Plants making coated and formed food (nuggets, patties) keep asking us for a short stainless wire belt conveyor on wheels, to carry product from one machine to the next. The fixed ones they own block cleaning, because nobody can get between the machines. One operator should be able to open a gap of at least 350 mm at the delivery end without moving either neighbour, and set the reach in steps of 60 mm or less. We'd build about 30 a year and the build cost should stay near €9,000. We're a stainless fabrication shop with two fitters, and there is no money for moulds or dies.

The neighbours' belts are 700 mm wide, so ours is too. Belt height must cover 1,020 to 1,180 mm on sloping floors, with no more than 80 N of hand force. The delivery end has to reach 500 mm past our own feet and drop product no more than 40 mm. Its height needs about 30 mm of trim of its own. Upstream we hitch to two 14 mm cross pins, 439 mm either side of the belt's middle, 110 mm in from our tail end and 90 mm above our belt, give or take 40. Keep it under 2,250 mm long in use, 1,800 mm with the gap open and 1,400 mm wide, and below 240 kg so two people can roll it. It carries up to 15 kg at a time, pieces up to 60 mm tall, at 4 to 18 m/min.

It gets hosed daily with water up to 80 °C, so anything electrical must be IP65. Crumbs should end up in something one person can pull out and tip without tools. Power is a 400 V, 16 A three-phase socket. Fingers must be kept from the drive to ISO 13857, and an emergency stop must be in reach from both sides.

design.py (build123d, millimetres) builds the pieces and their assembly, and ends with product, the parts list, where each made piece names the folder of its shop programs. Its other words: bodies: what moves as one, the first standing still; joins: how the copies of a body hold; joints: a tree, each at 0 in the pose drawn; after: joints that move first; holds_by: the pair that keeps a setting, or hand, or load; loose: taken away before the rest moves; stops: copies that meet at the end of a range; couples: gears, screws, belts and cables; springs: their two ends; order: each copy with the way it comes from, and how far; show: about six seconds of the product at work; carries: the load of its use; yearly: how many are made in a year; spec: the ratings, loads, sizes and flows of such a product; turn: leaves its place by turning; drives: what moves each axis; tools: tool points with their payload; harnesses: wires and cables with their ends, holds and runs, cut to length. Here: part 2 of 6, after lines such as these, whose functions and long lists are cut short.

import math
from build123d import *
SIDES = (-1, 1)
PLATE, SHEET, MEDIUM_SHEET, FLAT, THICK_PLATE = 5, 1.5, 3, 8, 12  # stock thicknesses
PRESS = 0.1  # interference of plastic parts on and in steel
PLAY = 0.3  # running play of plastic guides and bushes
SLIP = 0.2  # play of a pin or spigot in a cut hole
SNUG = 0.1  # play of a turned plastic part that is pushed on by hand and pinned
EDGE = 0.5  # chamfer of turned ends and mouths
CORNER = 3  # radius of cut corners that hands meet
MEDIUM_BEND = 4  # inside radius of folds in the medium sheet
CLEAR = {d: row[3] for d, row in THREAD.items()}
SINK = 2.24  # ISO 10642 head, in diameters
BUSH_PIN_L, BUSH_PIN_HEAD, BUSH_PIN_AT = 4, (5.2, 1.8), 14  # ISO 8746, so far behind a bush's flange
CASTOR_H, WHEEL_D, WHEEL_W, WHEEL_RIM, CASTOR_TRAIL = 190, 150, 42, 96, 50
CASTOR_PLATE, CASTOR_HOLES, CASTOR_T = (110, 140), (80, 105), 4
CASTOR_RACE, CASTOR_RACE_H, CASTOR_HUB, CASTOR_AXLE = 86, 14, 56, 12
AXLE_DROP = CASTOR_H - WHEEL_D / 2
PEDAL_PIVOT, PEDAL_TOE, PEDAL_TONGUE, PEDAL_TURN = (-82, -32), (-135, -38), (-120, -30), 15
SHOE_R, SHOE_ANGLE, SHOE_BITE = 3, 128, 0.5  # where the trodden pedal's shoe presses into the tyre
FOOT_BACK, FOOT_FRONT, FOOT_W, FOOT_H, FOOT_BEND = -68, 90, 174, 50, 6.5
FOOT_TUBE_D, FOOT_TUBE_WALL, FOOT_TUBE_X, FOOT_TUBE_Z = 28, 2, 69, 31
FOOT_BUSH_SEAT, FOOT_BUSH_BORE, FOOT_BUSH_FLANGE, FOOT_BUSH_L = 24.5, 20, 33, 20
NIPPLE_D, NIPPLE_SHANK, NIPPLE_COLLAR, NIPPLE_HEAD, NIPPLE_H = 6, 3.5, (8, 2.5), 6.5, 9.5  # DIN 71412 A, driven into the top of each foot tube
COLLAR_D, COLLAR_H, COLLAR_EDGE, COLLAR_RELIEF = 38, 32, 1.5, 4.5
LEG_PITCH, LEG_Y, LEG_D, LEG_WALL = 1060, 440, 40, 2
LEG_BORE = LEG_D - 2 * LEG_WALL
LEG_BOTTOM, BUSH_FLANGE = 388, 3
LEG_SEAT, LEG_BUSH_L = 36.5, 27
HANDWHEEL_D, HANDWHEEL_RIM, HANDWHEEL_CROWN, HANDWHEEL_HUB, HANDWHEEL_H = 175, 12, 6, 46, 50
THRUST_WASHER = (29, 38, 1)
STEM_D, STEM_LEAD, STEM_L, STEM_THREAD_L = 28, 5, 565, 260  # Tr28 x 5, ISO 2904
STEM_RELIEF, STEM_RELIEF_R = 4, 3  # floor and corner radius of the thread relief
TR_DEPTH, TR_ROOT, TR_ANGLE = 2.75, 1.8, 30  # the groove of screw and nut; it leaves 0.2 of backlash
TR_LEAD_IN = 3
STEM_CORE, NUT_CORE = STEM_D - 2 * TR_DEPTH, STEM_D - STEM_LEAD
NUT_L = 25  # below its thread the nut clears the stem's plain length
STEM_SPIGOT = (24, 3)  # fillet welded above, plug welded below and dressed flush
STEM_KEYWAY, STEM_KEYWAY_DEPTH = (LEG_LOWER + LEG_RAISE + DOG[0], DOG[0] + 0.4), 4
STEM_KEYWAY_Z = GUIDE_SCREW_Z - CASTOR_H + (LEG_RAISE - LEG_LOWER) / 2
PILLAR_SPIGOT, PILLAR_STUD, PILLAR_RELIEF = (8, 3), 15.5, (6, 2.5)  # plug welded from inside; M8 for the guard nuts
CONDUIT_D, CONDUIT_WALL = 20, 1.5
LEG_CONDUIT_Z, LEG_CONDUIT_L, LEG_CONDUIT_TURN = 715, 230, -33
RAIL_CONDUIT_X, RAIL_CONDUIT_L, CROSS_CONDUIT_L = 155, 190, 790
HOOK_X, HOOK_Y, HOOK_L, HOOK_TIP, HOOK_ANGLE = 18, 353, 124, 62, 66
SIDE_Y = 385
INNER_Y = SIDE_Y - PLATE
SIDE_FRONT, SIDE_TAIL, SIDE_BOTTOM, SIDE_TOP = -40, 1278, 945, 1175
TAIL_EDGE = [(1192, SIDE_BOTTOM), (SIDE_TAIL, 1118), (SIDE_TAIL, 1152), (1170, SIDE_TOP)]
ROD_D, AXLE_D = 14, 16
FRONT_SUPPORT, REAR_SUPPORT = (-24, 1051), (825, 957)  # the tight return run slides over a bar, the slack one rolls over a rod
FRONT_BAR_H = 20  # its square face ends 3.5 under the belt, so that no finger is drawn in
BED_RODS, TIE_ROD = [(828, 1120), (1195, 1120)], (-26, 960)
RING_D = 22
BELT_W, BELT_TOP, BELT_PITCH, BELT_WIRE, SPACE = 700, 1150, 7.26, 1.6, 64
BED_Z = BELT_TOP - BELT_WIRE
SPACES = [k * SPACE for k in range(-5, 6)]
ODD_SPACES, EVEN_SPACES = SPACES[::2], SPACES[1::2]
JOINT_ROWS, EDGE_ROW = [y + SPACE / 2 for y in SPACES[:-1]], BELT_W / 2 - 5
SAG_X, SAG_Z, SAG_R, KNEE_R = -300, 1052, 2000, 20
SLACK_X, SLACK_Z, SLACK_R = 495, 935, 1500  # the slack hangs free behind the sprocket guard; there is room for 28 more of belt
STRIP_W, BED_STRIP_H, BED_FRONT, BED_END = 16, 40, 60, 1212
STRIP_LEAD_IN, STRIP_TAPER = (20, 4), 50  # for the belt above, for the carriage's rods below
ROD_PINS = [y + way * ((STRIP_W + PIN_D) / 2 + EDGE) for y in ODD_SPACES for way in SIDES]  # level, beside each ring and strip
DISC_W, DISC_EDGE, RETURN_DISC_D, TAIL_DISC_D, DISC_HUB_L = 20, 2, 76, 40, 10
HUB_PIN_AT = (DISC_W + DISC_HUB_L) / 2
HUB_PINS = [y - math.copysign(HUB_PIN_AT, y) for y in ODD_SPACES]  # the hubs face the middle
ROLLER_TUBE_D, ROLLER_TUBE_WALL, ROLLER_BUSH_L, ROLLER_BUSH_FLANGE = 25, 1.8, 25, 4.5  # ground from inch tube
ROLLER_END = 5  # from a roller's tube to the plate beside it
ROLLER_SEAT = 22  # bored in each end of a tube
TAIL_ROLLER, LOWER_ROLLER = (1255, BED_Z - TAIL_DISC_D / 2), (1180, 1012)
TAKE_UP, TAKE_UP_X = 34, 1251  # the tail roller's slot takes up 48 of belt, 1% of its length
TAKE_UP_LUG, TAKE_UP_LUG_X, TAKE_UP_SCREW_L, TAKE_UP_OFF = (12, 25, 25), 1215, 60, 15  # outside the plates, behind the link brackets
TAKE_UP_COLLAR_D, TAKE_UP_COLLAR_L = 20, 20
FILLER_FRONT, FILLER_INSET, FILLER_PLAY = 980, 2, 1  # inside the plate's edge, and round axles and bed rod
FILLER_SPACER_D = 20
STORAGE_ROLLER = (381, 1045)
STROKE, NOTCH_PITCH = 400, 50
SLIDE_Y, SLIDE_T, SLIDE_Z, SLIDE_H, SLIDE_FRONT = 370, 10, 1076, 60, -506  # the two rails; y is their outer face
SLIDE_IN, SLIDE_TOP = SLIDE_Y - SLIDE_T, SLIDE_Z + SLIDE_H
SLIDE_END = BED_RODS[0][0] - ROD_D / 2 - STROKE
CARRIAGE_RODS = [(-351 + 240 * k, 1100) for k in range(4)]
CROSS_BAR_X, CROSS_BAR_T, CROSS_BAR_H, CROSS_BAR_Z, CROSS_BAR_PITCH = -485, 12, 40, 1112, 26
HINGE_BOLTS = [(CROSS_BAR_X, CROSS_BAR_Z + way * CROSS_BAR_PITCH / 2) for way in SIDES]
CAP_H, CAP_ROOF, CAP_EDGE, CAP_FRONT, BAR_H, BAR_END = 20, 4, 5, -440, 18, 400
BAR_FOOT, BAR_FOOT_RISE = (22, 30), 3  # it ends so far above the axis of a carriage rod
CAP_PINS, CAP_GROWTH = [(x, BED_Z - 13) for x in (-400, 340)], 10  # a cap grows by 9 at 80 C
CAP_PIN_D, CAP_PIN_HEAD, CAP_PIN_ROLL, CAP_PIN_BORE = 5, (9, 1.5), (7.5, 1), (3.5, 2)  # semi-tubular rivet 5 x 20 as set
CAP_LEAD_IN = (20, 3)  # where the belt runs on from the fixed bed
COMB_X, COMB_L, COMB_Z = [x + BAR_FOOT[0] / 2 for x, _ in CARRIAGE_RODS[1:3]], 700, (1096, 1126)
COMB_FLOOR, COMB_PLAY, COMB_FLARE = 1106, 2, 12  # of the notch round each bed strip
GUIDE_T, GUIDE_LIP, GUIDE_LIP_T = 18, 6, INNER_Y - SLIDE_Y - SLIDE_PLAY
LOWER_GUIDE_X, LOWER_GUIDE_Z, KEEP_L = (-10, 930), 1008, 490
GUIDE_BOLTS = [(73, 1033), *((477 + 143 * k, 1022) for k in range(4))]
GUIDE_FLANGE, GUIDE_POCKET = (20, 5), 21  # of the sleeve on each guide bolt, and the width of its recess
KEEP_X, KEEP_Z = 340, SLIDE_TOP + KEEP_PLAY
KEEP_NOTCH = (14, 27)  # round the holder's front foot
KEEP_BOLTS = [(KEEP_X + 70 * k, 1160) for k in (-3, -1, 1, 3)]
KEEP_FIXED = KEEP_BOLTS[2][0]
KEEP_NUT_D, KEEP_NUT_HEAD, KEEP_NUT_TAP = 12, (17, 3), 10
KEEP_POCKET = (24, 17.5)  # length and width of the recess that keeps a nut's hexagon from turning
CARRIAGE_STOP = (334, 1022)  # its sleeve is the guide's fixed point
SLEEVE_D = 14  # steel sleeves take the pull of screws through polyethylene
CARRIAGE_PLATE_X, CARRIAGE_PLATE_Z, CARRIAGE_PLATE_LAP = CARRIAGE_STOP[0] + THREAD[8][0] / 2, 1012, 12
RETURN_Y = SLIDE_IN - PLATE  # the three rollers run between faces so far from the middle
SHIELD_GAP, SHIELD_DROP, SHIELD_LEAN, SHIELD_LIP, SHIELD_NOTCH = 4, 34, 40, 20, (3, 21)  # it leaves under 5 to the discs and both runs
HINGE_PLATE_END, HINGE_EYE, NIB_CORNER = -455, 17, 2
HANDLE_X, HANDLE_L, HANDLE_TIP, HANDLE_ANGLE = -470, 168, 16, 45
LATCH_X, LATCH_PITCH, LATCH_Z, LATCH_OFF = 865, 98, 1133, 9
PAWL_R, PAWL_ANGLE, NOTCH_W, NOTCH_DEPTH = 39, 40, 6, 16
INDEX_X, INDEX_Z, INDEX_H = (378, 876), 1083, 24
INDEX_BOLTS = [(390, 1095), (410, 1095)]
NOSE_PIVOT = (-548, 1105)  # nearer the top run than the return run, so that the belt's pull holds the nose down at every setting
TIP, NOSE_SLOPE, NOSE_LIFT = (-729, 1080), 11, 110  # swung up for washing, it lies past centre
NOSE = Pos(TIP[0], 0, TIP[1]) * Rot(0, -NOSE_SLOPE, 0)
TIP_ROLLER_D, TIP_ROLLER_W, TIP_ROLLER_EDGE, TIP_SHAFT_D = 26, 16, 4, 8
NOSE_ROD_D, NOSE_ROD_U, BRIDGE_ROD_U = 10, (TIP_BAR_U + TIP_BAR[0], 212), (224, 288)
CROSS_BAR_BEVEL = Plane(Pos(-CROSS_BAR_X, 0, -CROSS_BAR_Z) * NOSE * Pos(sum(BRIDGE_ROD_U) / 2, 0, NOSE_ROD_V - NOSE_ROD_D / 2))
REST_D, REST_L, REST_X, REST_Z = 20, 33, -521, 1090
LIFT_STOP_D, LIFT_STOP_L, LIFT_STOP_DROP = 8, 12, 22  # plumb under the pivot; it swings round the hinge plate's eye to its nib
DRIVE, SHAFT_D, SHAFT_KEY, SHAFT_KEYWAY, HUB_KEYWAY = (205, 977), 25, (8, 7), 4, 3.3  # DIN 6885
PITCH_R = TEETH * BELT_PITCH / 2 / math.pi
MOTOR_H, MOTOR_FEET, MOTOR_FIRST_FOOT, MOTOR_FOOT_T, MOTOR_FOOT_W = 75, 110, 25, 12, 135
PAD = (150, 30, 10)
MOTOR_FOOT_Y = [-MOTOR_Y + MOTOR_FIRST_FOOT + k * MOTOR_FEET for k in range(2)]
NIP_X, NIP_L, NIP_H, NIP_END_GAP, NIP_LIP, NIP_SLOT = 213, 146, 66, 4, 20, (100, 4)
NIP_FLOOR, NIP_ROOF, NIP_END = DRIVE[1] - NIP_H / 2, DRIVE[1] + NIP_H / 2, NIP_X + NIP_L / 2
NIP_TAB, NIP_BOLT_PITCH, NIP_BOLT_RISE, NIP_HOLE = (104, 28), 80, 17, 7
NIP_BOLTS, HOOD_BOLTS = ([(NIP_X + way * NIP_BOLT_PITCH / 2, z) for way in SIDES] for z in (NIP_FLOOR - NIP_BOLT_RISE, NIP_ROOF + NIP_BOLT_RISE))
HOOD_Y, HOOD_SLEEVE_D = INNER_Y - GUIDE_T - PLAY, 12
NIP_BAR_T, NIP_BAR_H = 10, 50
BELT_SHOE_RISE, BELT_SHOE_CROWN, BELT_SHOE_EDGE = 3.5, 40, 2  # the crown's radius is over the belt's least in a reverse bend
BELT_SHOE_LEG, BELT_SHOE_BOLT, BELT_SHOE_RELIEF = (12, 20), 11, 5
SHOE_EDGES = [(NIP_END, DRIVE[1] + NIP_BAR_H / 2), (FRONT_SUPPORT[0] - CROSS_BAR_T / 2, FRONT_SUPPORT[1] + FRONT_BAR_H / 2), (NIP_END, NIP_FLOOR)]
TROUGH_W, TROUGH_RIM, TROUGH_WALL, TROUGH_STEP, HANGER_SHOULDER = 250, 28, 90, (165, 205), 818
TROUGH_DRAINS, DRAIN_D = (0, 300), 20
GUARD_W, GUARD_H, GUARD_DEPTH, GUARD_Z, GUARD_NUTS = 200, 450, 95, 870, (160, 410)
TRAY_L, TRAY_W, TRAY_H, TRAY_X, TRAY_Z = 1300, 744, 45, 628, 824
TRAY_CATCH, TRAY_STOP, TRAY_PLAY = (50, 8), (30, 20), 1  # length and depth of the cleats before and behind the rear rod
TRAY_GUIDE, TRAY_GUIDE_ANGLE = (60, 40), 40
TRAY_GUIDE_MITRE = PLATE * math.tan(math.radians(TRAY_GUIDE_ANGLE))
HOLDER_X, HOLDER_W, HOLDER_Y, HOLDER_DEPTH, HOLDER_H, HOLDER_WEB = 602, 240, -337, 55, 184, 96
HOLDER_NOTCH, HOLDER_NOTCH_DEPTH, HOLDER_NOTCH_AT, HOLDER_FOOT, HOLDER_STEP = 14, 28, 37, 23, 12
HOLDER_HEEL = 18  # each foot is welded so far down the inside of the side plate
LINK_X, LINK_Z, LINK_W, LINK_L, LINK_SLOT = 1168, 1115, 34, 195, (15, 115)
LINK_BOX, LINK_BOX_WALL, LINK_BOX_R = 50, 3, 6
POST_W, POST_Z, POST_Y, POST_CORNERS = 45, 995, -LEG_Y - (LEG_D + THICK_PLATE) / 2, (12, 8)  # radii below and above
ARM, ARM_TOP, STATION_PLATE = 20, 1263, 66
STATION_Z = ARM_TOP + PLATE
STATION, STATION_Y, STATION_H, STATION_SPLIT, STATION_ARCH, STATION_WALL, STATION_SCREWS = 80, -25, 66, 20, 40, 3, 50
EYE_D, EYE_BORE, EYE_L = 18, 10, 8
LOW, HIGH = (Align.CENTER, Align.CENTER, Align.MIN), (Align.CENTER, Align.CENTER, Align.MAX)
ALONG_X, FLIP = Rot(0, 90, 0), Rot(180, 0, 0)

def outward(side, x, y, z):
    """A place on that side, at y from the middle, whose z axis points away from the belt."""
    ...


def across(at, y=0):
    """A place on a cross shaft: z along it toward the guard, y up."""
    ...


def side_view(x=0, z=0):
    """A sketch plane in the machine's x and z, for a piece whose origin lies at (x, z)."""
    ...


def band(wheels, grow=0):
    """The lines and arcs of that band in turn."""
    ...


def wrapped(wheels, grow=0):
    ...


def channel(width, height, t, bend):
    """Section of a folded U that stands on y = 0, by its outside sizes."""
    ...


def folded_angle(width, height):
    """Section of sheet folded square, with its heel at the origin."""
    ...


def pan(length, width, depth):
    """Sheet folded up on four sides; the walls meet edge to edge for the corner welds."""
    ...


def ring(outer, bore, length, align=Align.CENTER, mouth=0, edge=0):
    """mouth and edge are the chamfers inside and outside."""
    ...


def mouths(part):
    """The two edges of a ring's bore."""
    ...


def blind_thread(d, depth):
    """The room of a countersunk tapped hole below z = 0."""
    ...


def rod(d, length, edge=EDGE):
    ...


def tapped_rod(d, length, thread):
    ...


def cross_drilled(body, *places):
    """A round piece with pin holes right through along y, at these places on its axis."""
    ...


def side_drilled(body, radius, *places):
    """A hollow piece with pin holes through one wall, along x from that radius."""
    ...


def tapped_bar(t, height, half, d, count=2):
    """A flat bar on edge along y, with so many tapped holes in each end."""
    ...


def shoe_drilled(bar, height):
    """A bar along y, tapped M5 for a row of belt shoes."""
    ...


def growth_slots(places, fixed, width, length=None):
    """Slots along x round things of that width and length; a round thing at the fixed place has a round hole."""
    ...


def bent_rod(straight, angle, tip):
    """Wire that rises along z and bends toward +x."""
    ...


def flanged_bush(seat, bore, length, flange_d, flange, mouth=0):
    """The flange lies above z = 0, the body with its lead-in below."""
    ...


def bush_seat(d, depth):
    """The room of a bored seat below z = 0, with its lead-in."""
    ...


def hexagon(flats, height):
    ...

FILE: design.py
def make_motor_trough():
    """A channel across the machine, cut down to a rim beside the gear motor."""
    with BuildPart() as part:
        with BuildSketch(Plane.XZ):
            add(channel(TROUGH_W, TROUGH_WALL, MEDIUM_SHEET, MEDIUM_BEND))
        extrude(amount=INNER_Y, both=True)
        with BuildSketch(Plane.YZ):
            Polygon((-INNER_Y, TROUGH_RIM), (TROUGH_STEP[0], TROUGH_RIM), (TROUGH_STEP[1], TROUGH_WALL), (-INNER_Y, TROUGH_WALL), align=None)
        extrude(amount=TROUGH_W, both=True, mode=Mode.SUBTRACT)
        with Locations(*[(0, y) for y in TROUGH_DRAINS]):
            Hole(DRAIN_D / 2)
        with Locations(*[(0, y) for y in MOTOR_FOOT_Y]), GridLocations(MOTOR_FEET, 0, 2, 1):  # the pads' threads drain too
            Hole(CLEAR[10] / 2)
    return part.part


def make_motor_pad():
    with BuildPart() as part:
        Box(*PAD, align=HIGH)
        with GridLocations(MOTOR_FEET, 0, 2, 1):
            Hole(4)  # tapped M8
    return part.part


def make_tray_rod():
    return rod(ROD_D, 2 * LEG_Y - LEG_D, edge=0)


def make_tray_runner():
    """Carries the tray's front while it is drawn out"""
    return rod(ROD_D, LEG_PITCH - ROD_D, edge=0)


def conduit(length, align=LOW):
    """Its mouths are countersunk, so that the lead meets no edge."""
    return ring(CONDUIT_D, CONDUIT_D - 2 * CONDUIT_WALL, length, align, mouth=0.8)


def make_leg_conduit():
    return conduit(LEG_CONDUIT_L)


def make_rail_conduit():
    return conduit(RAIL_CONDUIT_L)


def make_cross_conduit():
    return conduit(CROSS_CONDUIT_L, Align.CENTER)


def make_cable_hook():
    return bent_rod(HOOK_L, HOOK_ANGLE, HOOK_TIP)


def make_cable_eye():
    with BuildPart() as part:
        add(ring(EYE_D, EYE_BORE, EYE_L))
        fillet(part.edges().filter_by(GeomType.CIRCLE), 1.5)
    return part.part


def make_stop_post():
    """Its lower part is welded along the outside of the leg."""
    with BuildPart() as part:
        Box(POST_W, THICK_PLATE, STATION_Z - POST_Z, align=LOW)
        fillet(part.edges().filter_by(Axis.Y).group_by(Axis.Z)[0], POST_CORNERS[0])
        fillet(part.edges().filter_by(Axis.Y).group_by(Axis.Z)[-1], POST_CORNERS[1])
    return part.part


def make_stop_arm():
    """Solid bar from the post to the middle of the belt."""
    with BuildPart() as part:
        Box(ARM, -POST_Y - THICK_PLATE / 2, ARM, align=(Align.CENTER, Align.MAX, Align.MAX))
    return part.part


def make_station_plate():
    with BuildPart() as part:
        with BuildSketch():
            RectangleRounded(STATION_PLATE, STATION_PLATE, CORNER)
            with GridLocations(STATION_SCREWS, 0, 2, 1):
                Circle(CLEAR[4] / 2, mode=Mode.SUBTRACT)
        extrude(amount=-PLATE)
    return part.part


def make_holder():
    """A folded plate on two legs; its notches take the spindle of an accessory. The origin is under the web's back."""
    foot, web = HOLDER_Y + SIDE_Y, HOLDER_H - HOLDER_WEB
    with BuildPart() as part:
        with BuildSketch(Plane.XY.rotated((0, 0, 180))):
            add(channel(HOLDER_W, HOLDER_DEPTH, MEDIUM_SHEET, MEDIUM_BEND))
        extrude(amount=HOLDER_H, both=True)
        with BuildSketch(Plane.YZ):
            Polygon((-foot, 0), (PLATE - foot, 0), (PLATE - foot, -HOLDER_HEEL), (HOLDER_FOOT - foot, -HOLDER_HEEL), (HOLDER_FOOT - foot, 0),
                    (-HOLDER_STEP, web), (1, web), (1, HOLDER_H), (-HOLDER_DEPTH, HOLDER_H), (-HOLDER_DEPTH, web), align=None)
            with Locations((-HOLDER_NOTCH_AT, HOLDER_H)):
                SlotOverall(2 * HOLDER_NOTCH_DEPTH, HOLDER_NOTCH, rotation=90, mode=Mode.SUBTRACT)
        extrude(amount=HOLDER_W, both=True, mode=Mode.INTERSECT)
    return part.part


def make_link_bracket():
    with BuildPart() as part:
        with BuildSketch(Plane.YZ):
            RectangleRounded(LINK_BOX, LINK_BOX, LINK_BOX_R)
            offset(amount=-LINK_BOX_WALL, mode=Mode.SUBTRACT)
        extrude(amount=LINK_W / 2, both=True)
    return part.part


def make_slotted_link():
    """Takes a pin of the machine upstream over a range of belt heights."""
    width, length = LINK_SLOT
    with BuildPart() as part:
        with BuildSketch(Plane.XZ):
            Rectangle(LINK_W, LINK_L - LINK_W / 2, align=(Align.CENTER, Align.MIN))
            with Locations((0, LINK_L - LINK_W / 2)):
                Circle(LINK_W / 2)
            with Locations((0, LINK_L - (LINK_W - width) / 2 - length / 2)):
                SlotOverall(length, width, rotation=90, mode=Mode.SUBTRACT)
        extrude(amount=FLAT / 2, both=True)
    return part.part


def make_guard_pillar():
    with BuildPart() as part:
        with Locations((0, 0, GUARD_DEPTH - SHEET)):
            Cylinder(4, PILLAR_STUD, align=LOW)  # M8
            chamfer(part.edges().sort_by(Axis.Z)[-1], 1)
            add(ring(ROD_D, *PILLAR_RELIEF, LOW), mode=Mode.SUBTRACT)
        Cylinder(ROD_D / 2, GUARD_DEPTH - SHEET, align=LOW)
        Cylinder(PILLAR_SPIGOT[0] / 2, PILLAR_SPIGOT[1], align=HIGH)
        chamfer(part.edges().sort_by(Axis.Z)[0], EDGE)
    return part.part


def make_chain_guard():
    with BuildPart() as part:
        add(pan(GUARD_W, GUARD_H, GUARD_DEPTH))
        with GridLocations(*GUARD_NUTS, 2, 2):
            Hole(CLEAR[8] / 2)
    return part.part


def tabbed_strip(half):
    """Sheet on z = 0 with a tab folded up at each end, for two bolts."""
    with BuildPart() as part:
        with BuildSketch(Plane.YZ):
            add(channel(2 * half, NIP_TAB[1], SHEET, SHEET))
        extrude(amount=NIP_TAB[0] / 2, both=True)
        with Locations(across((0, NIP_BOLT_RISE))), GridLocations(NIP_BOLT_PITCH, 0, 2, 1):
            Hole(NIP_HOLE / 2)
    return part.part


def wash_slots():
    """Too narrow for a finger; the hose reaches in, and crumbs and water fall out."""
    with BuildSketch() as slots:
        with GridLocations(0, SPACE / 2, 1, 2 * len(SPACES) - 1):
            SlotOverall(*NIP_SLOT)
    return slots.sketch


def make_sprocket_guard():
    """Front wall and floor, whose rear edge is folded down under the nip bar and carries a row of shoes. Four bolts from inside
    hold it to the hangers, so it drops out for washing with the chain guard on. The origin is on the floor."""
    with BuildPart() as part:
        with BuildSketch(Plane.XZ):
            with Locations((-NIP_L / 2, -SHEET)):
                add(folded_angle(NIP_L / 2, LOWER_GUIDE_Z - NIP_FLOOR))
            with Locations(Pos(NIP_L / 2, 0) * Rot(0, 0, 180)):
                add(folded_angle(NIP_L / 2, NIP_LIP))
        extrude(amount=INNER_Y - NIP_END_GAP, both=True)
        add(FLIP * tabbed_strip(INNER_Y))
        extrude(wash_slots(), -SHEET, mode=Mode.SUBTRACT)
        with Locations(*[Pos(NIP_L / 2, y, -BELT_SHOE_BOLT) * ALONG_X for y in ODD_SPACES]):
            Hole(CLEAR[5] / 2, SHEET)
    return part.part


def make_sprocket_hood():
    """Bolted between the guides, on sleeves that pass through them. Its front laps over the guard's wall, and its rear edge is folded up where the belt runs in."""
    lap = NIP_L / 2 + 2 * SHEET
    with BuildPart() as part:
        with BuildSketch(Plane.XZ):
            with Locations(Pos(-lap, SHEET) * Rot(0, 0, -90)):
                add(folded_angle(NIP_LIP, lap))
            with Locations(Pos(NIP_L / 2, 0) * Rot(0, 0, 90)):
                add(folded_angle(NIP_LIP, NIP_L / 2))
        extrude(amount=INNER_Y - GUIDE_T - NIP_END_GAP, both=True)
        add(tabbed_strip(HOOD_Y))
        extrude(wash_slots(), SHEET, mode=Mode.SUBTRACT)
    return part.part


def make_hood_sleeve():
    return ring(HOOD_SLEEVE_D, NIP_HOLE, INNER_Y - HOOD_Y, LOW, edge=0.3)


def make_nip_bar():
    """Fills the belt's loop behind the sprockets, and strips a strand that clings to their teeth."""
    return shoe_drilled(tapped_bar(NIP_BAR_T, NIP_BAR_H, INNER_Y, 5), NIP_BAR_H)


def make_belt_shoe():
    """Hooks over an edge, which is the origin, and is bolted to the face below it; its crown leads the strands on and off."""
    thick, deep = BELT_SHOE_LEG
    with BuildPart() as part:
        with BuildSketch(Plane.XZ) as outline:
            Polygon((-NIP_BAR_T, 0), (0, 0), (0, -deep), (thick, -deep), (thick, deep), (-NIP_BAR_T, deep), align=None)
            with Locations((0, BELT_SHOE_RISE - BELT_SHOE_CROWN)):
                Circle(BELT_SHOE_CROWN, mode=Mode.INTERSECT)
            fillet(outline.vertices().group_by(Axis.X)[-1], BELT_SHOE_EDGE)
            with Locations((0, -BELT_SHOE_RELIEF / 2)):
                Circle(BELT_SHOE_RELIEF / 2, mode=Mode.SUBTRACT)
        extrude(amount=STRIP_W / 2, both=True)
        with Locations(Pos(0, 0, -BELT_SHOE_BOLT) * ALONG_X):
            Hole(CLEAR[5] / 2)
    return part.part


def make_drip_tray():
    return pan(TRAY_L, TRAY_W, TRAY_H)


def tray_cleat(length, depth):
    """Welded under the tray, just inside a runner; its square end, at the origin, faces the rear rod"""
    with BuildPart() as part:
        with BuildSketch(Plane.XZ):
            Polygon((0, 0), (0, -depth), (FLAT, -depth), (length, -SHEET), (length, 0), align=None)
        extrude(amount=PLATE / 2, both=True)
    return part.part


def make_tray_catch():
    """Rides over the rod as the tray is pushed home, and drops in before it."""
    return tray_cleat(*TRAY_CATCH)


def make_tray_stop():
    return tray_cleat(*TRAY_STOP)


def make_tray_guide():
    """Its mitred end is welded to a hanger's rear edge; it flares out and leads the tray in"""
    length, height = TRAY_GUIDE
    with BuildPart() as part:
        with BuildSketch():
            Polygon((0, 0), (length, 0), (length, PLATE), (TRAY_GUIDE_MITRE, PLATE), align=None)
        extrude(amount=height / 2, both=True)
    return part.part


# Height adjustment and feet

def leg_bush_blank():
    return flanged_bush(LEG_SEAT + PRESS, STEM_D + PLAY, LEG_BUSH_L, LEG_D, BUSH_FLANGE, 2 * EDGE)


def make_leg_bush():
    """Guides the stem where it leaves the leg."""
    return side_drilled(leg_bush_blank(), LEG_D / 2, -BUSH_PIN_AT)


def make_thrust_bush():
    """Slips into yoke and upper leg and guides the stem there; its flange stands on the thrust washer"""
    return flanged_bush(LEG_BORE - 2 * SLIP, STEM_D + PLAY, LEG_BUSH_L, HANDWHEEL_HUB - 2, BUSH_FLANGE - THRUST_WASHER[2], EDGE)


def thread_turn(root_r, way):
    """One turn of the trapezoidal groove, rising from +x at z = 0; it opens outward (way 1) or inward (-1)."""
    reach = TR_DEPTH + 0.3
    mouth = TR_ROOT / 2 + reach * math.tan(math.radians(TR_ANGLE / 2))
    with BuildPart() as part:
        with BuildLine():
            Helix(STEM_LEAD, STEM_LEAD, root_r)
        with BuildSketch(Plane.XZ):
            Polygon(*[(root_r, TR_ROOT / 2), (root_r, -TR_ROOT / 2), (root_r + way * reach, -mouth), (root_r + way * reach, mouth)][::way], align=None)
        sweep(is_frenet=True)
    return part.part


def handwheel_blank():
    bore, hub, rim, under = NUT_CORE / 2, HANDWHEEL_HUB / 2, (HANDWHEEL_D - HANDWHEEL_RIM) / 2, -HANDWHEEL_CROWN - HANDWHEEL_RIM
    with BuildPart() as part:
        with BuildSketch(Plane.YZ):
            with BuildLine():
                Polyline((rim, -HANDWHEEL_CROWN), (hub, 0), (bore + TR_LEAD_IN, 0), (bore, -TR_LEAD_IN), (bore, TR_LEAD_IN - NUT_L), (bore + TR_LEAD_IN, -NUT_L),
                         (bore + TR_LEAD_IN, -HANDWHEEL_H), (hub, -HANDWHEEL_H), (hub, under), (rim, under))
                ThreePointArc((rim, under), (HANDWHEEL_D / 2, under + HANDWHEEL_RIM / 2), (rim, -HANDWHEEL_CROWN))
            make_face()
        revolve(axis=Axis.Z)
    return part.part


def make_handwheel():
    """A smooth disc whose hub is the Tr28 x 5 nut; the origin is on its thrust face."""
    groove = thread_turn(NUT_CORE / 2 + TR_DEPTH, -1)
    with BuildPart() as part:
        add(handwheel_blank())
        for turn in range(NUT_L // STEM_LEAD + 1):
            with Locations((0, 0, -(turn + 0.5) * STEM_LEAD)):
                add(groove, mode=Mode.SUBTRACT, clean=False)
    return part.part


def stem_blank():
    with BuildPart() as part:
        with Locations(Pos(0, 0, PLATE) * Rot(0, 0, -90)):
            Cylinder(STEM_D / 2, STEM_L - PLATE, align=LOW)
            Cylinder(STEM_SPIGOT[0] / 2, STEM_SPIGOT[1], align=HIGH)
        chamfer(part.edges().sort_by(Axis.Z)[-1], TR_LEAD_IN)
        chamfer(part.edges().sort_by(Axis.Z)[0], EDGE)
        with BuildSketch(Plane.YZ):
            with Locations((-(STEM_CORE - SLIP) / 2 - STEM_RELIEF_R, STEM_L - STEM_THREAD_L - STEM_RELIEF / 2)):
                SlotCenterToCenter(STEM_RELIEF, 2 * STEM_RELIEF_R, rotation=90)
        revolve(axis=Axis.Z, mode=Mode.SUBTRACT)
    return part.part


def make_stem():
    """The guide screw's dog runs in a keyway in the plain length, whose ends limit the travel. The origin is under the foot bracket."""
    groove = thread_turn(STEM_CORE / 2, 1)
    turns = [(0, 0, STEM_L - turn * STEM_LEAD) for turn in range(STEM_THREAD_L // STEM_LEAD + 1)]
    with BuildPart() as part:
        add(stem_blank())
        for apart in (turns[::2], turns[1::2]):
            with Locations(*apart):
                add(groove, mode=Mode.SUBTRACT, clean=False)
        with BuildSketch(Plane.XZ.offset(-STEM_D / 2)):
            with Locations((0, STEM_KEYWAY_Z)):
                SlotOverall(*STEM_KEYWAY, rotation=90)
        extrude(amount=STEM_KEYWAY_DEPTH, both=True, mode=Mode.SUBTRACT, clean=False)
    return part.part


def make_stem_collar():
    with BuildPart() as part:
        Cylinder(COLLAR_D / 2, COLLAR_H, align=LOW)
        chamfer(part.edges().sort_by(Axis.Z)[-1], COLLAR_EDGE)
        with Locations(FLIP):  # the relief covers the stem's weld
            CounterSinkHole((STEM_D - PRESS) / 2, STEM_D / 2 + COLLAR_RELIEF, counter_sink_angle=90)
    return part.part


def make_foot_bracket():
    with BuildPart() as part:
        with BuildSketch(Plane.YZ.offset(FOOT_BACK)):
            add(channel(FOOT_W, FOOT_H, PLATE, FOOT_BEND))
        extrude(amount=FOOT_FRONT - FOOT_BACK)
        fillet(part.edges().filter_by(Axis.Y).group_by(Axis.Z)[-1], CORNER)
        Hole((STEM_SPIGOT[0] + SLIP) / 2)
        with GridLocations(*CASTOR_HOLES, 2, 2):
            Hole(CLEAR[10] / 2)
        with Locations(across((FOOT_TUBE_X, FOOT_TUBE_Z))):
            Hole(FOOT_BUSH_SEAT / 2)
    return part.part


def make_foot_tube():
    """Reamed in line with the bracket's flanges after welding."""
    with BuildPart() as part:
        add(side_drilled(ring(FOOT_TUBE_D, FOOT_BUSH_SEAT, FOOT_W - 2 * PLATE), -FOOT_TUBE_D / 2, *(way * (FOOT_W / 2 - BUSH_PIN_AT) for way in SIDES)))
        with Locations(outward(1, 0, FOOT_TUBE_D / 2, 0)):
            Hole(NIPPLE_D / 2, FOOT_TUBE_D / 2)
    return part.part


def make_grease_nipple():
    with BuildPart() as part:
        with Locations((0, 0, NIPPLE_H)):
            Cylinder(NIPPLE_HEAD / 2, 4, align=HIGH)
        fillet(part.edges().filter_by(GeomType.CIRCLE), 1.5)
        Cylinder(NIPPLE_HEAD / 2 - 1, NIPPLE_H - 2, align=LOW)
        Cylinder(NIPPLE_COLLAR[0] / 2, NIPPLE_COLLAR[1], align=LOW)
        Cylinder((NIPPLE_D + PRESS / 2) / 2, NIPPLE_SHANK, align=HIGH)
    return part.part


def foot_bush_blank():
    return flanged_bush(FOOT_BUSH_SEAT + PRESS, FOOT_BUSH_BORE, FOOT_BUSH_L, FOOT_BUSH_FLANGE, BUSH_FLANGE, EDGE)


def make_foot_bush():
    return side_drilled(foot_bush_blank(), -FOOT_TUBE_D / 2, -BUSH_PIN_AT)


def make_castor_plate():
    """The castor's plate, fork and pedal share one origin, on top of the plate; the wheel trails at -x."""
    crown = 2 * CASTOR_T + CASTOR_RACE_H
    with BuildPart() as part:
        Box(*CASTOR_PLATE, CASTOR_T, align=HIGH)
        fillet(part.edges().filter_by(Axis.Z), 10)
        with GridLocations(*CASTOR_HOLES, 2, 2):
            Hole(CLEAR[10] / 2)
        Cylinder(0.46 * CASTOR_RACE, CASTOR_T + CASTOR_RACE_H / 2, align=HIGH)  # upper ball race
        Cylinder(7, crown + 0.2, align=HIGH)  # king pin, riveted under the fork
        with Locations((0, 0, -crown - 0.2)):
            Cylinder(11, 3, align=HIGH)
    return part.part


def make_castor_fork():
    top, axle, width = -CASTOR_T - CASTOR_RACE_H, (-CASTOR_TRAIL, -AXLE_DROP), CASTOR_HUB + 2 * CASTOR_T
    with BuildPart() as part:
        with BuildSketch(Plane((0, 0, top), (0, -1, 0), (1, 0, 0))):
            add(channel(width, CASTOR_H, CASTOR_T, 6))
        extrude(amount=WHEEL_D, both=True)
        with BuildSketch(Plane.XZ):
            add(wrapped([(axle, 16), ((CASTOR_RACE / 2 - 10, top - 9), 10), ((-CASTOR_RACE / 2, top - 9), 10), (PEDAL_PIVOT, 8)]))
        extrude(amount=width, both=True, mode=Mode.INTERSECT)
        with Locations((-CASTOR_RACE / 2, 0, top)):  # the crown is open above the pedal
            Box(WHEEL_D, CASTOR_HUB, 24, align=(Align.MAX, Align.CENTER, Align.CENTER), mode=Mode.SUBTRACT)
        with Locations((0, 0, top)):  # lower ball race
            Cone(CASTOR_RACE / 2 - 1, 0.46 * CASTOR_RACE, CASTOR_RACE_H / 2, align=LOW)
        Hole(7.1)
        with Locations(across(axle)):
            Cylinder(CASTOR_AXLE / 2, width + 20)
        with Locations(*[outward(side, axle[0], width / 2, axle[1]) for side in SIDES]):
            add(hexagon(18, 8))
        with Locations(across(PEDAL_PIVOT)):
            Cylinder(2.5, width + 2)
    return part.part


def make_castor_wheel():
    with BuildPart() as part:
        Cylinder(WHEEL_RIM / 2, WHEEL_W)
        with Locations((0, 0, -WHEEL_W / 2), (0, 0, WHEEL_W / 2)):
            Cylinder(WHEEL_RIM / 2 - 6, 16, mode=Mode.SUBTRACT)
        Cylinder(16, CASTOR_HUB - 0.4)
        Hole(CASTOR_AXLE / 2 + 0.1)
    return part.part


def make_castor_tyre():
    with BuildPart() as part:
        Cylinder(WHEEL_D / 2, WHEEL_W)
        fillet(part.edges().filter_by(GeomType.CIRCLE), 9)
        Hole(WHEEL_RIM / 2)
    return part.part


def make_castor_pedal():
    """A frame with the tread at its toe, the release tongue inside it and the brake shoe below."""
    pivot = Vector(PEDAL_PIVOT)
    on_tyre = Vector(-CASTOR_TRAIL, -AXLE_DROP) + Vector(WHEEL_D / 2 + SHOE_R - SHOE_BITE, 0).rotate(Axis.Z, SHOE_ANGLE)
    shoe = pivot + (on_tyre - pivot).rotate(Axis.Z, -PEDAL_TURN)
    with BuildPart() as part:
        with BuildSketch(Plane.XZ):
            add(wrapped([(pivot, 6), (PEDAL_TOE, 4)]))
        extrude(amount=CASTOR_HUB / 2 - 0.4, both=True)
        with Locations(((pivot.X + PEDAL_TOE[0]) / 2, 0, pivot.Y)):
            Box(pivot.X - PEDAL_TOE[0] - 12, CASTOR_HUB - 6, 30, mode=Mode.SUBTRACT)
        with BuildSketch(Plane.XZ):
            add(wrapped([(pivot, 4), (PEDAL_TONGUE, 2)]))
            add(wrapped([(pivot, 5), (shoe, SHOE_R)]))
        extrude(amount=WHEEL_W / 2 - 3, both=True)
        with Locations(across(PEDAL_PIVOT)):
            Hole(2.6)
    return part.part


# Fixed bed, rollers and belt

def make_tie_rod():
    return tapped_rod(ROD_D, 2 * INNER_Y, 8)


def make_front_bar():
    """Carries the return run on a row of shoes where it comes in from the overhang."""
    return shoe_drilled(tapped_bar(CROSS_BAR_T, FRONT_BAR_H, INNER_Y, 6, 1), FRONT_BAR_H)


def make_support_rod():
    """A tie rod that carries return rings or bed strips, each between two pins."""
    return cross_drilled(make_tie_rod(), *ROD_PINS)


def make_return_ring():
    """Rolls on a support rod and keeps the belt's joints off it."""
    return ring(RING_D, ROD_D + PLAY, STRIP_W, mouth=EDGE, edge=EDGE)


def make_bed_strip():
    """Threaded on two rods at the tail, and fixed by the rear one; its tapered front lies on the carriage's rods, in the combs. The origin is at the top of its front end."""
    bottom, lead, low = BED_Z - BED_STRIP_H, STRIP_LEAD_IN[0], BED_Z - STRIP_LEAD_IN[1]
    with BuildPart() as part:
        with BuildSketch(side_view(BED_FRONT, BED_Z)):
            Polygon((BED_FRONT, low), (BED_FRONT, BED_Z - CAP_H), (BED_FRONT + STRIP_TAPER, bottom), (BED_END, bottom),
                    (BED_END, low), (BED_END - lead, BED_Z), (BED_FRONT + lead, BED_Z), align=None)
            add(growth_slots(BED_RODS, BED_RODS[1][0], ROD_D + SLIP), mode=Mode.SUBTRACT)
        extrude(amount=STRIP_W / 2, both=True)
    return part.part


def lower_guide(side):
    """Carries a carriage rail; the lip holds it sideways. The origin is on the face at the side plate, level with the sliding face."""
    with BuildPart() as part:
        with BuildSketch(Plane.YZ.offset(LOWER_GUIDE_X[0])):
            lean = Align.MIN if side < 0 else Align.MAX
            Rectangle(GUIDE_T, SLIDE_Z - LOWER_GUIDE_Z, align=(lean, Align.MAX))
            Rectangle(GUIDE_LIP_T, GUIDE_LIP, align=(lean, Align.MIN))
        extrude(amount=LOWER_GUIDE_X[1] - LOWER_GUIDE_X[0])
        with BuildSketch(side_view(0, SLIDE_Z)):
            with Locations(CARRIAGE_STOP):
                Circle(SLEEVE_D / 2)
            add(growth_slots(GUIDE_BOLTS, CARRIAGE_STOP[0], SLEEVE_D + SLIP))
            add(growth_slots(HOOD_BOLTS, CARRIAGE_STOP[0], SLEEVE_D + SLIP))
        extrude(amount=GUIDE_T, both=True, mode=Mode.SUBTRACT)
        with BuildSketch(side_view(0, SLIDE_Z).offset(side * GUIDE_T)):
            add(growth_slots(GUIDE_BOLTS, CARRIAGE_STOP[0], GUIDE_POCKET))
        extrude(amount=GUIDE_FLANGE[1] + PLAY, both=True, mode=Mode.SUBTRACT)
    return part.part


def make_near_guide():
    return lower_guide(-1)


def make_far_guide():
    return lower_guide(1)


def make_guide_sleeve():
    """Takes the pull of a guide bolt; the guide slides under its flange, whose face is z = 0."""
    with BuildPart() as part:
        Cylinder(SLEEVE_D / 2, GUIDE_T, align=HIGH)
        chamfer(part.edges().sort_by(Axis.Z)[0], EDGE)
        Cylinder(GUIDE_FLANGE[0] / 2, GUIDE_FLANGE[1], align=HIGH)
        CounterSinkHole(CLEAR[8] / 2, SINK * 4, counter_sink_angle=90)
    return part.part


def make_stop_sleeve():
    return ring(SLEEVE_D, CLEAR[8], GUIDE_T, LOW, edge=0.3)

def make_keep_strip():
    """Holds the far rail down against the overhang."""
    with BuildPart() as part:
        with BuildSketch(Plane.YZ):
            Rectangle(GUIDE_T, SIDE_TOP - 1 - KEEP_Z, align=Align.MIN)
            Rectangle(GUIDE_LIP_T, GUIDE_LIP, align=(Align.MIN, Align.MAX))
        extrude(amount=KEEP_L / 2, both=True)
        with BuildSketch(side_view(KEEP_X, KEEP_Z)):
            add(growth_slots(KEEP_BOLTS, KEEP_FIXED, KEEP_NUT_D + SLIP))
        extrude(amount=-GUIDE_T, mode=Mode.SUBTRACT)
        with BuildSketch(side_view(KEEP_X, KEEP_Z).offset(-GUIDE_T)):
            add(growth_slots(KEEP_BOLTS, KEEP_FIXED, KEEP_POCKET[1], KEEP_POCKET[0]))
        extrude(amount=KEEP_NUT_HEAD[1] + PLAY, mode=Mode.SUBTRACT)
    return part.part


def make_notched_keep_strip():
    """The same over the near rail, with room for the holder's foot."""
    with BuildPart() as part:
        add(make_keep_strip())
        with BuildSketch(side_view(KEEP_X, KEEP_Z)):
            with Locations((HOLDER_X - (HOLDER_W - MEDIUM_SHEET) / 2, SIDE_TOP)):
                SlotOverall(2 * KEEP_NOTCH[1], KEEP_NOTCH[0], rotation=90)
        extrude(amount=-GUIDE_T, mode=Mode.SUBTRACT)
    return part.part


def make_keep_nut():
    """A sleeve nut that seats on the side plate, at z = 0. Its closed head lies flush in the keep strip, which slides under it."""
    flats, head = KEEP_NUT_HEAD
    with BuildPart() as part:
        Cylinder(KEEP_NUT_D / 2, GUIDE_T - head, align=LOW)
        chamfer(part.edges().sort_by(Axis.Z)[0], EDGE)
        with Locations((0, 0, GUIDE_T - head)):
            add(hexagon(flats, head))
        add(FLIP * blind_thread(6, KEEP_NUT_TAP), mode=Mode.SUBTRACT)
    return part.part


def make_roller_axle():
    return tapped_rod(AXLE_D, 2 * INNER_Y, 8)


def make_storage_axle():
    return tapped_rod(AXLE_D, 2 * RETURN_Y, 6)


def roller_tube():
    half = RETURN_Y - ROLLER_END
    with BuildPart() as part:
        add(ring(ROLLER_TUBE_D, ROLLER_TUBE_D - 2 * ROLLER_TUBE_WALL, 2 * half, edge=EDGE))
        with Locations(Pos(0, 0, half), FLIP * Pos(0, 0, half)):
            add(bush_seat(ROLLER_SEAT, ROLLER_BUSH_L), mode=Mode.SUBTRACT)
    return part.part


def make_roller_tube():
    return side_drilled(roller_tube(), ROLLER_TUBE_D / 2, *SPACES)


def make_return_tube():
    """Of the lower roller and of the storage roller."""
    return side_drilled(roller_tube(), ROLLER_TUBE_D / 2, *HUB_PINS)


def make_take_up_collar():
    """Spans the slot under the bolt that clamps the tail axle, and takes the tip of the take-up screw"""
    return ring(TAKE_UP_COLLAR_D, CLEAR[8], TAKE_UP_COLLAR_L, LOW, edge=EDGE)


def make_take_up_lug():
    """Stands on z = 0."""
    with BuildPart() as part:
        Box(*TAKE_UP_LUG, align=LOW)
        with Locations(Pos(0, 0, TAKE_UP_OFF) * ALONG_X):
            Hole(4)  # tapped M8
    return part.part


def make_tail_filler():
    """Stands beside the belt's edge and closes the only way to the nips of the lower and the tail roller, which run between the two
    fillers. The origin is on the lower axle"""
    (foot, bottom), (tail, knee) = TAIL_EDGE[:2]
    with BuildPart() as part:
        with BuildSketch(side_view(*LOWER_ROLLER)) as outline:
            Polygon((FILLER_FRONT, bottom + FILLER_INSET), (foot - FILLER_INSET, bottom + FILLER_INSET), (tail - FILLER_INSET, knee), (tail - FILLER_INSET, BED_Z), (FILLER_FRONT, BED_Z), align=None)
            with Locations(LOWER_ROLLER):
                Circle((AXLE_D + FILLER_PLAY) / 2, mode=Mode.SUBTRACT)
            SlotCenterPoint((tail, TAIL_ROLLER[1]), (TAKE_UP_X - TAKE_UP / 2, TAIL_ROLLER[1]), AXLE_D + FILLER_PLAY, mode=Mode.SUBTRACT)
            SlotCenterPoint((BED_RODS[1][0], BED_Z), BED_RODS[1], ROD_D + FILLER_PLAY, mode=Mode.SUBTRACT)
            levels = outline.vertices().group_by(Axis.Y)
            fillet(levels[0] + levels[-1], CORNER)
            fillet([corner for corner in outline.vertices().group_by(Axis.X)[-1] if knee + 1 < corner.Y < BED_Z - 2 * CORNER], CORNER / 2)
        extrude(amount=MEDIUM_SHEET / 2, both=True)
    return part.part


def make_filler_spacer():
    """Two are welded on each filler and hold it 22 off the side plate, where hose, brush and index bar pass"""
    return ring(FILLER_SPACER_D, 8, INNER_Y - RETURN_Y - MEDIUM_SHEET, HIGH, edge=EDGE)  # tapped M8


def make_roller_bush():
    return flanged_bush(ROLLER_SEAT + PRESS, AXLE_D + PLAY, ROLLER_BUSH_L, ROLLER_TUBE_D, ROLLER_BUSH_FLANGE, EDGE)


def roller_disc(d, bore, width, edge):
    with BuildPart() as part:
        Cylinder(d / 2, width)
        fillet(part.edges().filter_by(GeomType.CIRCLE), edge)
        Hole(bore / 2)
        chamfer(mouths(part), EDGE)
    return part.part


def tube_disc_blank(d):
    return roller_disc(d, ROLLER_TUBE_D + SNUG, DISC_W, DISC_EDGE)


def return_disc_blank():
    """Its hub, at +z, takes the same short pin as a tail disc."""
    with BuildPart() as part:
        Cylinder(RETURN_DISC_D / 2, DISC_W)
        fillet(part.edges().filter_by(GeomType.CIRCLE), DISC_EDGE)
        Cylinder(TAIL_DISC_D / 2, DISC_W / 2 + DISC_HUB_L, align=LOW)
        chamfer(part.edges().sort_by(Axis.Z)[-1], EDGE)
        Hole((ROLLER_TUBE_D + SNUG) / 2)
        chamfer(mouths(part), EDGE)
    return part.part


def make_return_disc():
    return side_drilled(return_disc_blank(), TAIL_DISC_D / 2, HUB_PIN_AT)


def make_tail_disc():
    return side_drilled(tube_disc_blank(TAIL_DISC_D), TAIL_DISC_D / 2, 0)


def belt_wheels():
    """What the middle of the strands runs round, in the order of travel."""
    half, slope = BELT_WIRE / 2, math.radians(NOSE_SLOPE)
    v = TIP_ROLLER_D / 2 - KNEE_R
    u = (BED_Z - KNEE_R - TIP[1] - v * math.cos(slope)) / math.sin(slope)
    knee = (NOSE * Pos(u, 0, v)).position
    nip, front, floor = ((x, z + BELT_SHOE_RISE - BELT_SHOE_CROWN) for x, z in SHOE_EDGES)
    return [(DRIVE, PITCH_R), (floor, -BELT_SHOE_CROWN - half), ((SLACK_X, SLACK_Z + SLACK_R), SLACK_R), (REAR_SUPPORT, -RING_D / 2 - half),
            (LOWER_ROLLER, RETURN_DISC_D / 2 + half), (TAIL_ROLLER, TAIL_DISC_D / 2 + half),
            ((knee.X, knee.Z), KNEE_R + half), (TIP, TIP_ROLLER_D / 2 + half), ((SAG_X, SAG_Z + SAG_R), SAG_R),
            (front, -BELT_SHOE_CROWN - half), (STORAGE_ROLLER, -RETURN_DISC_D / 2 - half), (nip, BELT_SHOE_CROWN + half)]


def make_wire_belt():
    """Drawn in place, with z across it."""
    wheels = belt_wheels()
    path = band(wheels)
    length = sum(edge.length for edge in path)
    pitch = length / round(length / BELT_PITCH)
    seated = min((abs((path[-1] @ (k / 720)).Y - DRIVE[1]), k / 720) for k in range(721))[1]  # one strand lies level with the drive shaft
    at, places = -(1 - seated) * path[-1].length % pitch, []
    for edge in path:
        while at < edge.length:
            places.append(Pos(edge @ (at / edge.length)))
            at += pitch
        at -= edge.length
    with BuildPart() as strands:
        with BuildSketch(*[Plane.XY.offset(side * EDGE_ROW) for side in SIDES]):  # edge loops
            add(wrapped(wheels, 0.65 * BELT_WIRE))
            add(wrapped(wheels, -BELT_WIRE), mode=Mode.SUBTRACT)
        extrude(amount=BELT_WIRE / 2, both=True)
        with Locations(*places):
            Cylinder(BELT_WIRE / 2, BELT_W)
    with BuildPart() as row:
        with BuildSketch():
            add(wrapped(wheels, -BELT_WIRE / 2 - 0.02))
            add(wrapped(wheels, -1.5 * BELT_WIRE), mode=Mode.SUBTRACT)
        extrude(amount=BELT_WIRE, both=True)
    return Part(Compound([strands.solid()] + [row.solid().moved(Pos(0, 0, y)) for y in JOINT_ROWS]).wrapped)


# Carriage

def carriage_rail(side):
    """The origin is on its underside, level with the front legs when the carriage is out."""
    with BuildPart() as part:
        with BuildSketch(side_view(0, SLIDE_Z)):
            with Locations((SLIDE_FRONT, SLIDE_Z)):
                Rectangle(SLIDE_END - SLIDE_FRONT, SLIDE_H, align=Align.MIN)
            with Locations(*HINGE_BOLTS, *(INDEX_BOLTS if side < 0 else [])):
                Circle(CLEAR[6] / 2, mode=Mode.SUBTRACT)
        extrude(amount=SLIDE_T / 2, both=True)
        with Locations(*[outward(side, x, SLIDE_T / 2, z - SLIDE_Z) for x, z in CARRIAGE_RODS]):
            CounterSinkHole(CLEAR[8] / 2, SINK * 4, counter_sink_angle=90)
    return part.part


def make_near_rail():
    return carriage_rail(-1)


def make_far_rail():
    return carriage_rail(1)


def carriage_plate(side):
    """Welded inside a rail's rear end; it carries the storage roller, at the origin, and meets the stop screw."""
    with BuildPart() as part:
        with BuildSketch(side_view(*STORAGE_ROLLER)):
            with Locations((CARRIAGE_PLATE_X, CARRIAGE_PLATE_Z)):
                RectangleRounded(SLIDE_END - CARRIAGE_PLATE_X, SLIDE_Z + CARRIAGE_PLATE_LAP - CARRIAGE_PLATE_Z, CORNER, align=Align.MIN)
        extrude(amount=PLATE / 2, both=True)
        with Locations(outward(side, 0, PLATE / 2, 0)):
            CounterSinkHole(CLEAR[6] / 2, SINK * 3, counter_sink_angle=90)
    return part.part


def make_near_carriage_plate():
    return carriage_plate(-1)


def make_far_carriage_plate():
    return carriage_plate(1)


def make_roller_shield():
    """Welded between the carriage plates; it closes the belt's loop before the storage roller, whose axis is the origin"""
    reach = RETURN_DISC_D / 2 + SHIELD_GAP
    lean, way = math.tan(math.radians(SHIELD_LEAN / 2)), Vector(0, 1).rotate(Axis.Z, -SHIELD_LEAN)

    def skin(out):
        knee = Vector(-1, lean) * (reach + out)
        return (knee.X, -SHIELD_DROP), knee, knee + way * (SHIELD_LIP + out * lean)

    with BuildPart() as part:
        with BuildSketch(Plane.XZ):
            with BuildLine():
                under = FilletPolyline(*skin(0), radius=MEDIUM_BEND)
                over = FilletPolyline(*skin(MEDIUM_SHEET), radius=MEDIUM_BEND + MEDIUM_SHEET)
                Line(under @ 0, over @ 0)
                Line(under @ 1, over @ 1)
            make_face()
        extrude(amount=RETURN_Y, both=True)
        with Locations(*[(-reach, side * RETURN_Y, -SHIELD_DROP) for side in SIDES]):  # room for the stop screws
            Box(reach, 2 * SHIELD_NOTCH[0], 2 * SHIELD_NOTCH[1], mode=Mode.SUBTRACT)
    return part.part


def make_carriage_rod():
    return tapped_rod(AXLE_D, 2 * SLIDE_IN, 8)


def make_strip_comb():
    """Welded behind a row of the support bars' feet; its flared notches keep the bed strips between the belt's joints"""
    (bottom, top), half = COMB_Z, (STRIP_W + COMB_PLAY) / 2
    notch = [(half, COMB_FLOOR), (half, top - COMB_FLARE), (half + COMB_FLARE, top)]
    with BuildPart() as part:
        with BuildSketch(Plane.YZ):
            RectangleRounded(COMB_L, top - bottom, CORNER, align=(Align.CENTER, Align.MIN))
            with Locations(*[(y, -bottom) for y in ODD_SPACES]):
                Polygon(*notch, *[(-y, z) for y, z in notch[::-1]], align=None, mode=Mode.SUBTRACT)
        extrude(amount=MEDIUM_SHEET)
    return part.part


def make_support_bar():
    """Stands on edge, with a foot against the cross bar and a saddle on each carriage rod; the origin is on its top edge."""
    top, front = BED_Z - CAP_ROOF, CROSS_BAR_X + CROSS_BAR_T / 2
    droop = (CAP_FRONT - front) * math.tan(math.radians(NOSE_SLOPE))
    with BuildPart() as part:
        with BuildSketch(side_view(0, top)) as outline:
            Polygon((front, CROSS_BAR_Z), (CAP_FRONT, top - BAR_H), (BAR_END, top - BAR_H), (BAR_END, top), (CAP_FRONT, top), (front, top - droop), align=None)
            fillet(outline.vertices().group_by(Axis.X)[-1], CORNER)
            with Locations(*[(x, z + BAR_FOOT_RISE) for x, z in CARRIAGE_RODS]):
                Rectangle(*BAR_FOOT, align=(Align.CENTER, Align.MIN))
            with Locations(*CARRIAGE_RODS):
                Circle(AXLE_D / 2, mode=Mode.SUBTRACT)
            with Locations(CAP_PINS[0]):
                Circle((CAP_PIN_D + SLIP) / 2, mode=Mode.SUBTRACT)
            with Locations(CAP_PINS[1]):  # the cap grows in hot water
                SlotCenterToCenter(2 * CAP_GROWTH, CAP_PIN_D + SLIP, mode=Mode.SUBTRACT)
        extrude(amount=PLATE / 2, both=True)
    return part.part


def make_wear_cap():
    """A polyethylene profile that straddles the support bar and is riveted through it, loosely enough to slide."""
    with BuildPart() as part:
        with BuildSketch(Plane.YZ) as section:
            Rectangle(STRIP_W, CAP_H, align=(Align.CENTER, Align.MAX))
            fillet(section.vertices().group_by(Axis.Y)[-1], CAP_EDGE)
            with Locations((0, -CAP_ROOF)):
                Rectangle(PLATE + PLAY, CAP_H, align=(Align.CENTER, Align.MAX), mode=Mode.SUBTRACT)
        extrude(amount=BAR_END - CAP_FRONT)
        with BuildSketch(side_view(CAP_FRONT)):
            Polygon((BAR_END - CAP_LEAD_IN[0], 0), (BAR_END, -CAP_LEAD_IN[1]), (BAR_END, 0), align=None)
        extrude(amount=STRIP_W, both=True, mode=Mode.SUBTRACT)
        with Locations(*[across((x - CAP_FRONT, z - BED_Z)) for x, z in CAP_PINS]):
            Hole((CAP_PIN_D + SLIP) / 2)
    return part.part


def make_cross_bar():
    """Its top edge is bevelled to the slope of the bridge rods."""
    with BuildPart() as part:
        add(tapped_bar(CROSS_BAR_T, CROSS_BAR_H, SLIDE_IN, 6))
        split(bisect_by=CROSS_BAR_BEVEL, keep=Keep.BOTTOM)
    return part.part


def make_bridge_rod():
    """Carries the belt from the wear caps down to a nose rod."""
    return rod(NOSE_ROD_D, BRIDGE_ROD_U[1] - BRIDGE_ROD_U[0], 2 * EDGE)


def make_hinge_plate():
    """The raised nose leans on the nib at the upper corner of its eye. The origin is at the nose pivot."""
    root, tip = (Vector(NOSE_PIVOT) + Vector(-LIFT_STOP_D / 2, -reach).rotate(Axis.Z, -NOSE_LIFT) for reach in (0, LIFT_STOP_DROP + LIFT_STOP_D / 2))
    top = NOSE_PIVOT[1] + HINGE_EYE
    with BuildPart() as part:
        with BuildSketch(side_view(*NOSE_PIVOT)) as outline:
            Polygon(tip, root, (root.X, top), (tip.X, top), align=None)
            fillet(outline.vertices().group_by(Axis.X)[0], NIB_CORNER)
            with Locations((SLIDE_FRONT, SLIDE_Z)):
                RectangleRounded(HINGE_PLATE_END - SLIDE_FRONT, SLIDE_H, CORNER, align=Align.MIN)
            SlotCenterPoint(((SLIDE_FRONT + NOSE_PIVOT[0] + HINGE_EYE) / 2, NOSE_PIVOT[1]), NOSE_PIVOT, 2 * HINGE_EYE)
            with Locations(NOSE_PIVOT):
                Circle(CLEAR[8] / 2, mode=Mode.SUBTRACT)
            with Locations(*HINGE_BOLTS):
                Circle(CLEAR[6] / 2, mode=Mode.SUBTRACT)
        extrude(amount=PLATE / 2, both=True)
    return part.part


def make_nose_rest():
    """Stands on the outside of a hinge plate; the nose's thumb screw bears on its lower end."""
    return rod(REST_D, REST_L, 2 * EDGE)


def make_handle_rod():
    return bent_rod(HANDLE_L, HANDLE_ANGLE, HANDLE_TIP)


def make_nose_axle():
    return tapped_rod(ROD_D, 2 * SLIDE_Y, 8)


def make_index_bar():
    """Trails the near rail, with a notch for each setting; the origin is under the notch of full extension."""
    with BuildPart() as part:
        with BuildSketch(side_view(LATCH_X, INDEX_Z)):
            with Locations((INDEX_X[0], INDEX_Z)):
                RectangleRounded(INDEX_X[1] - INDEX_X[0], INDEX_H, CORNER, align=Align.MIN)
            with Locations(*[(LATCH_X - step, INDEX_Z + INDEX_H) for step in range(0, STROKE + 1, NOTCH_PITCH)]):
                Rectangle(NOTCH_W, 2 * NOTCH_DEPTH, mode=Mode.SUBTRACT)
            with Locations(*INDEX_BOLTS):
                Circle(3, mode=Mode.SUBTRACT)  # tapped M6
        extrude(amount=FLAT / 2, both=True)
    return part.part
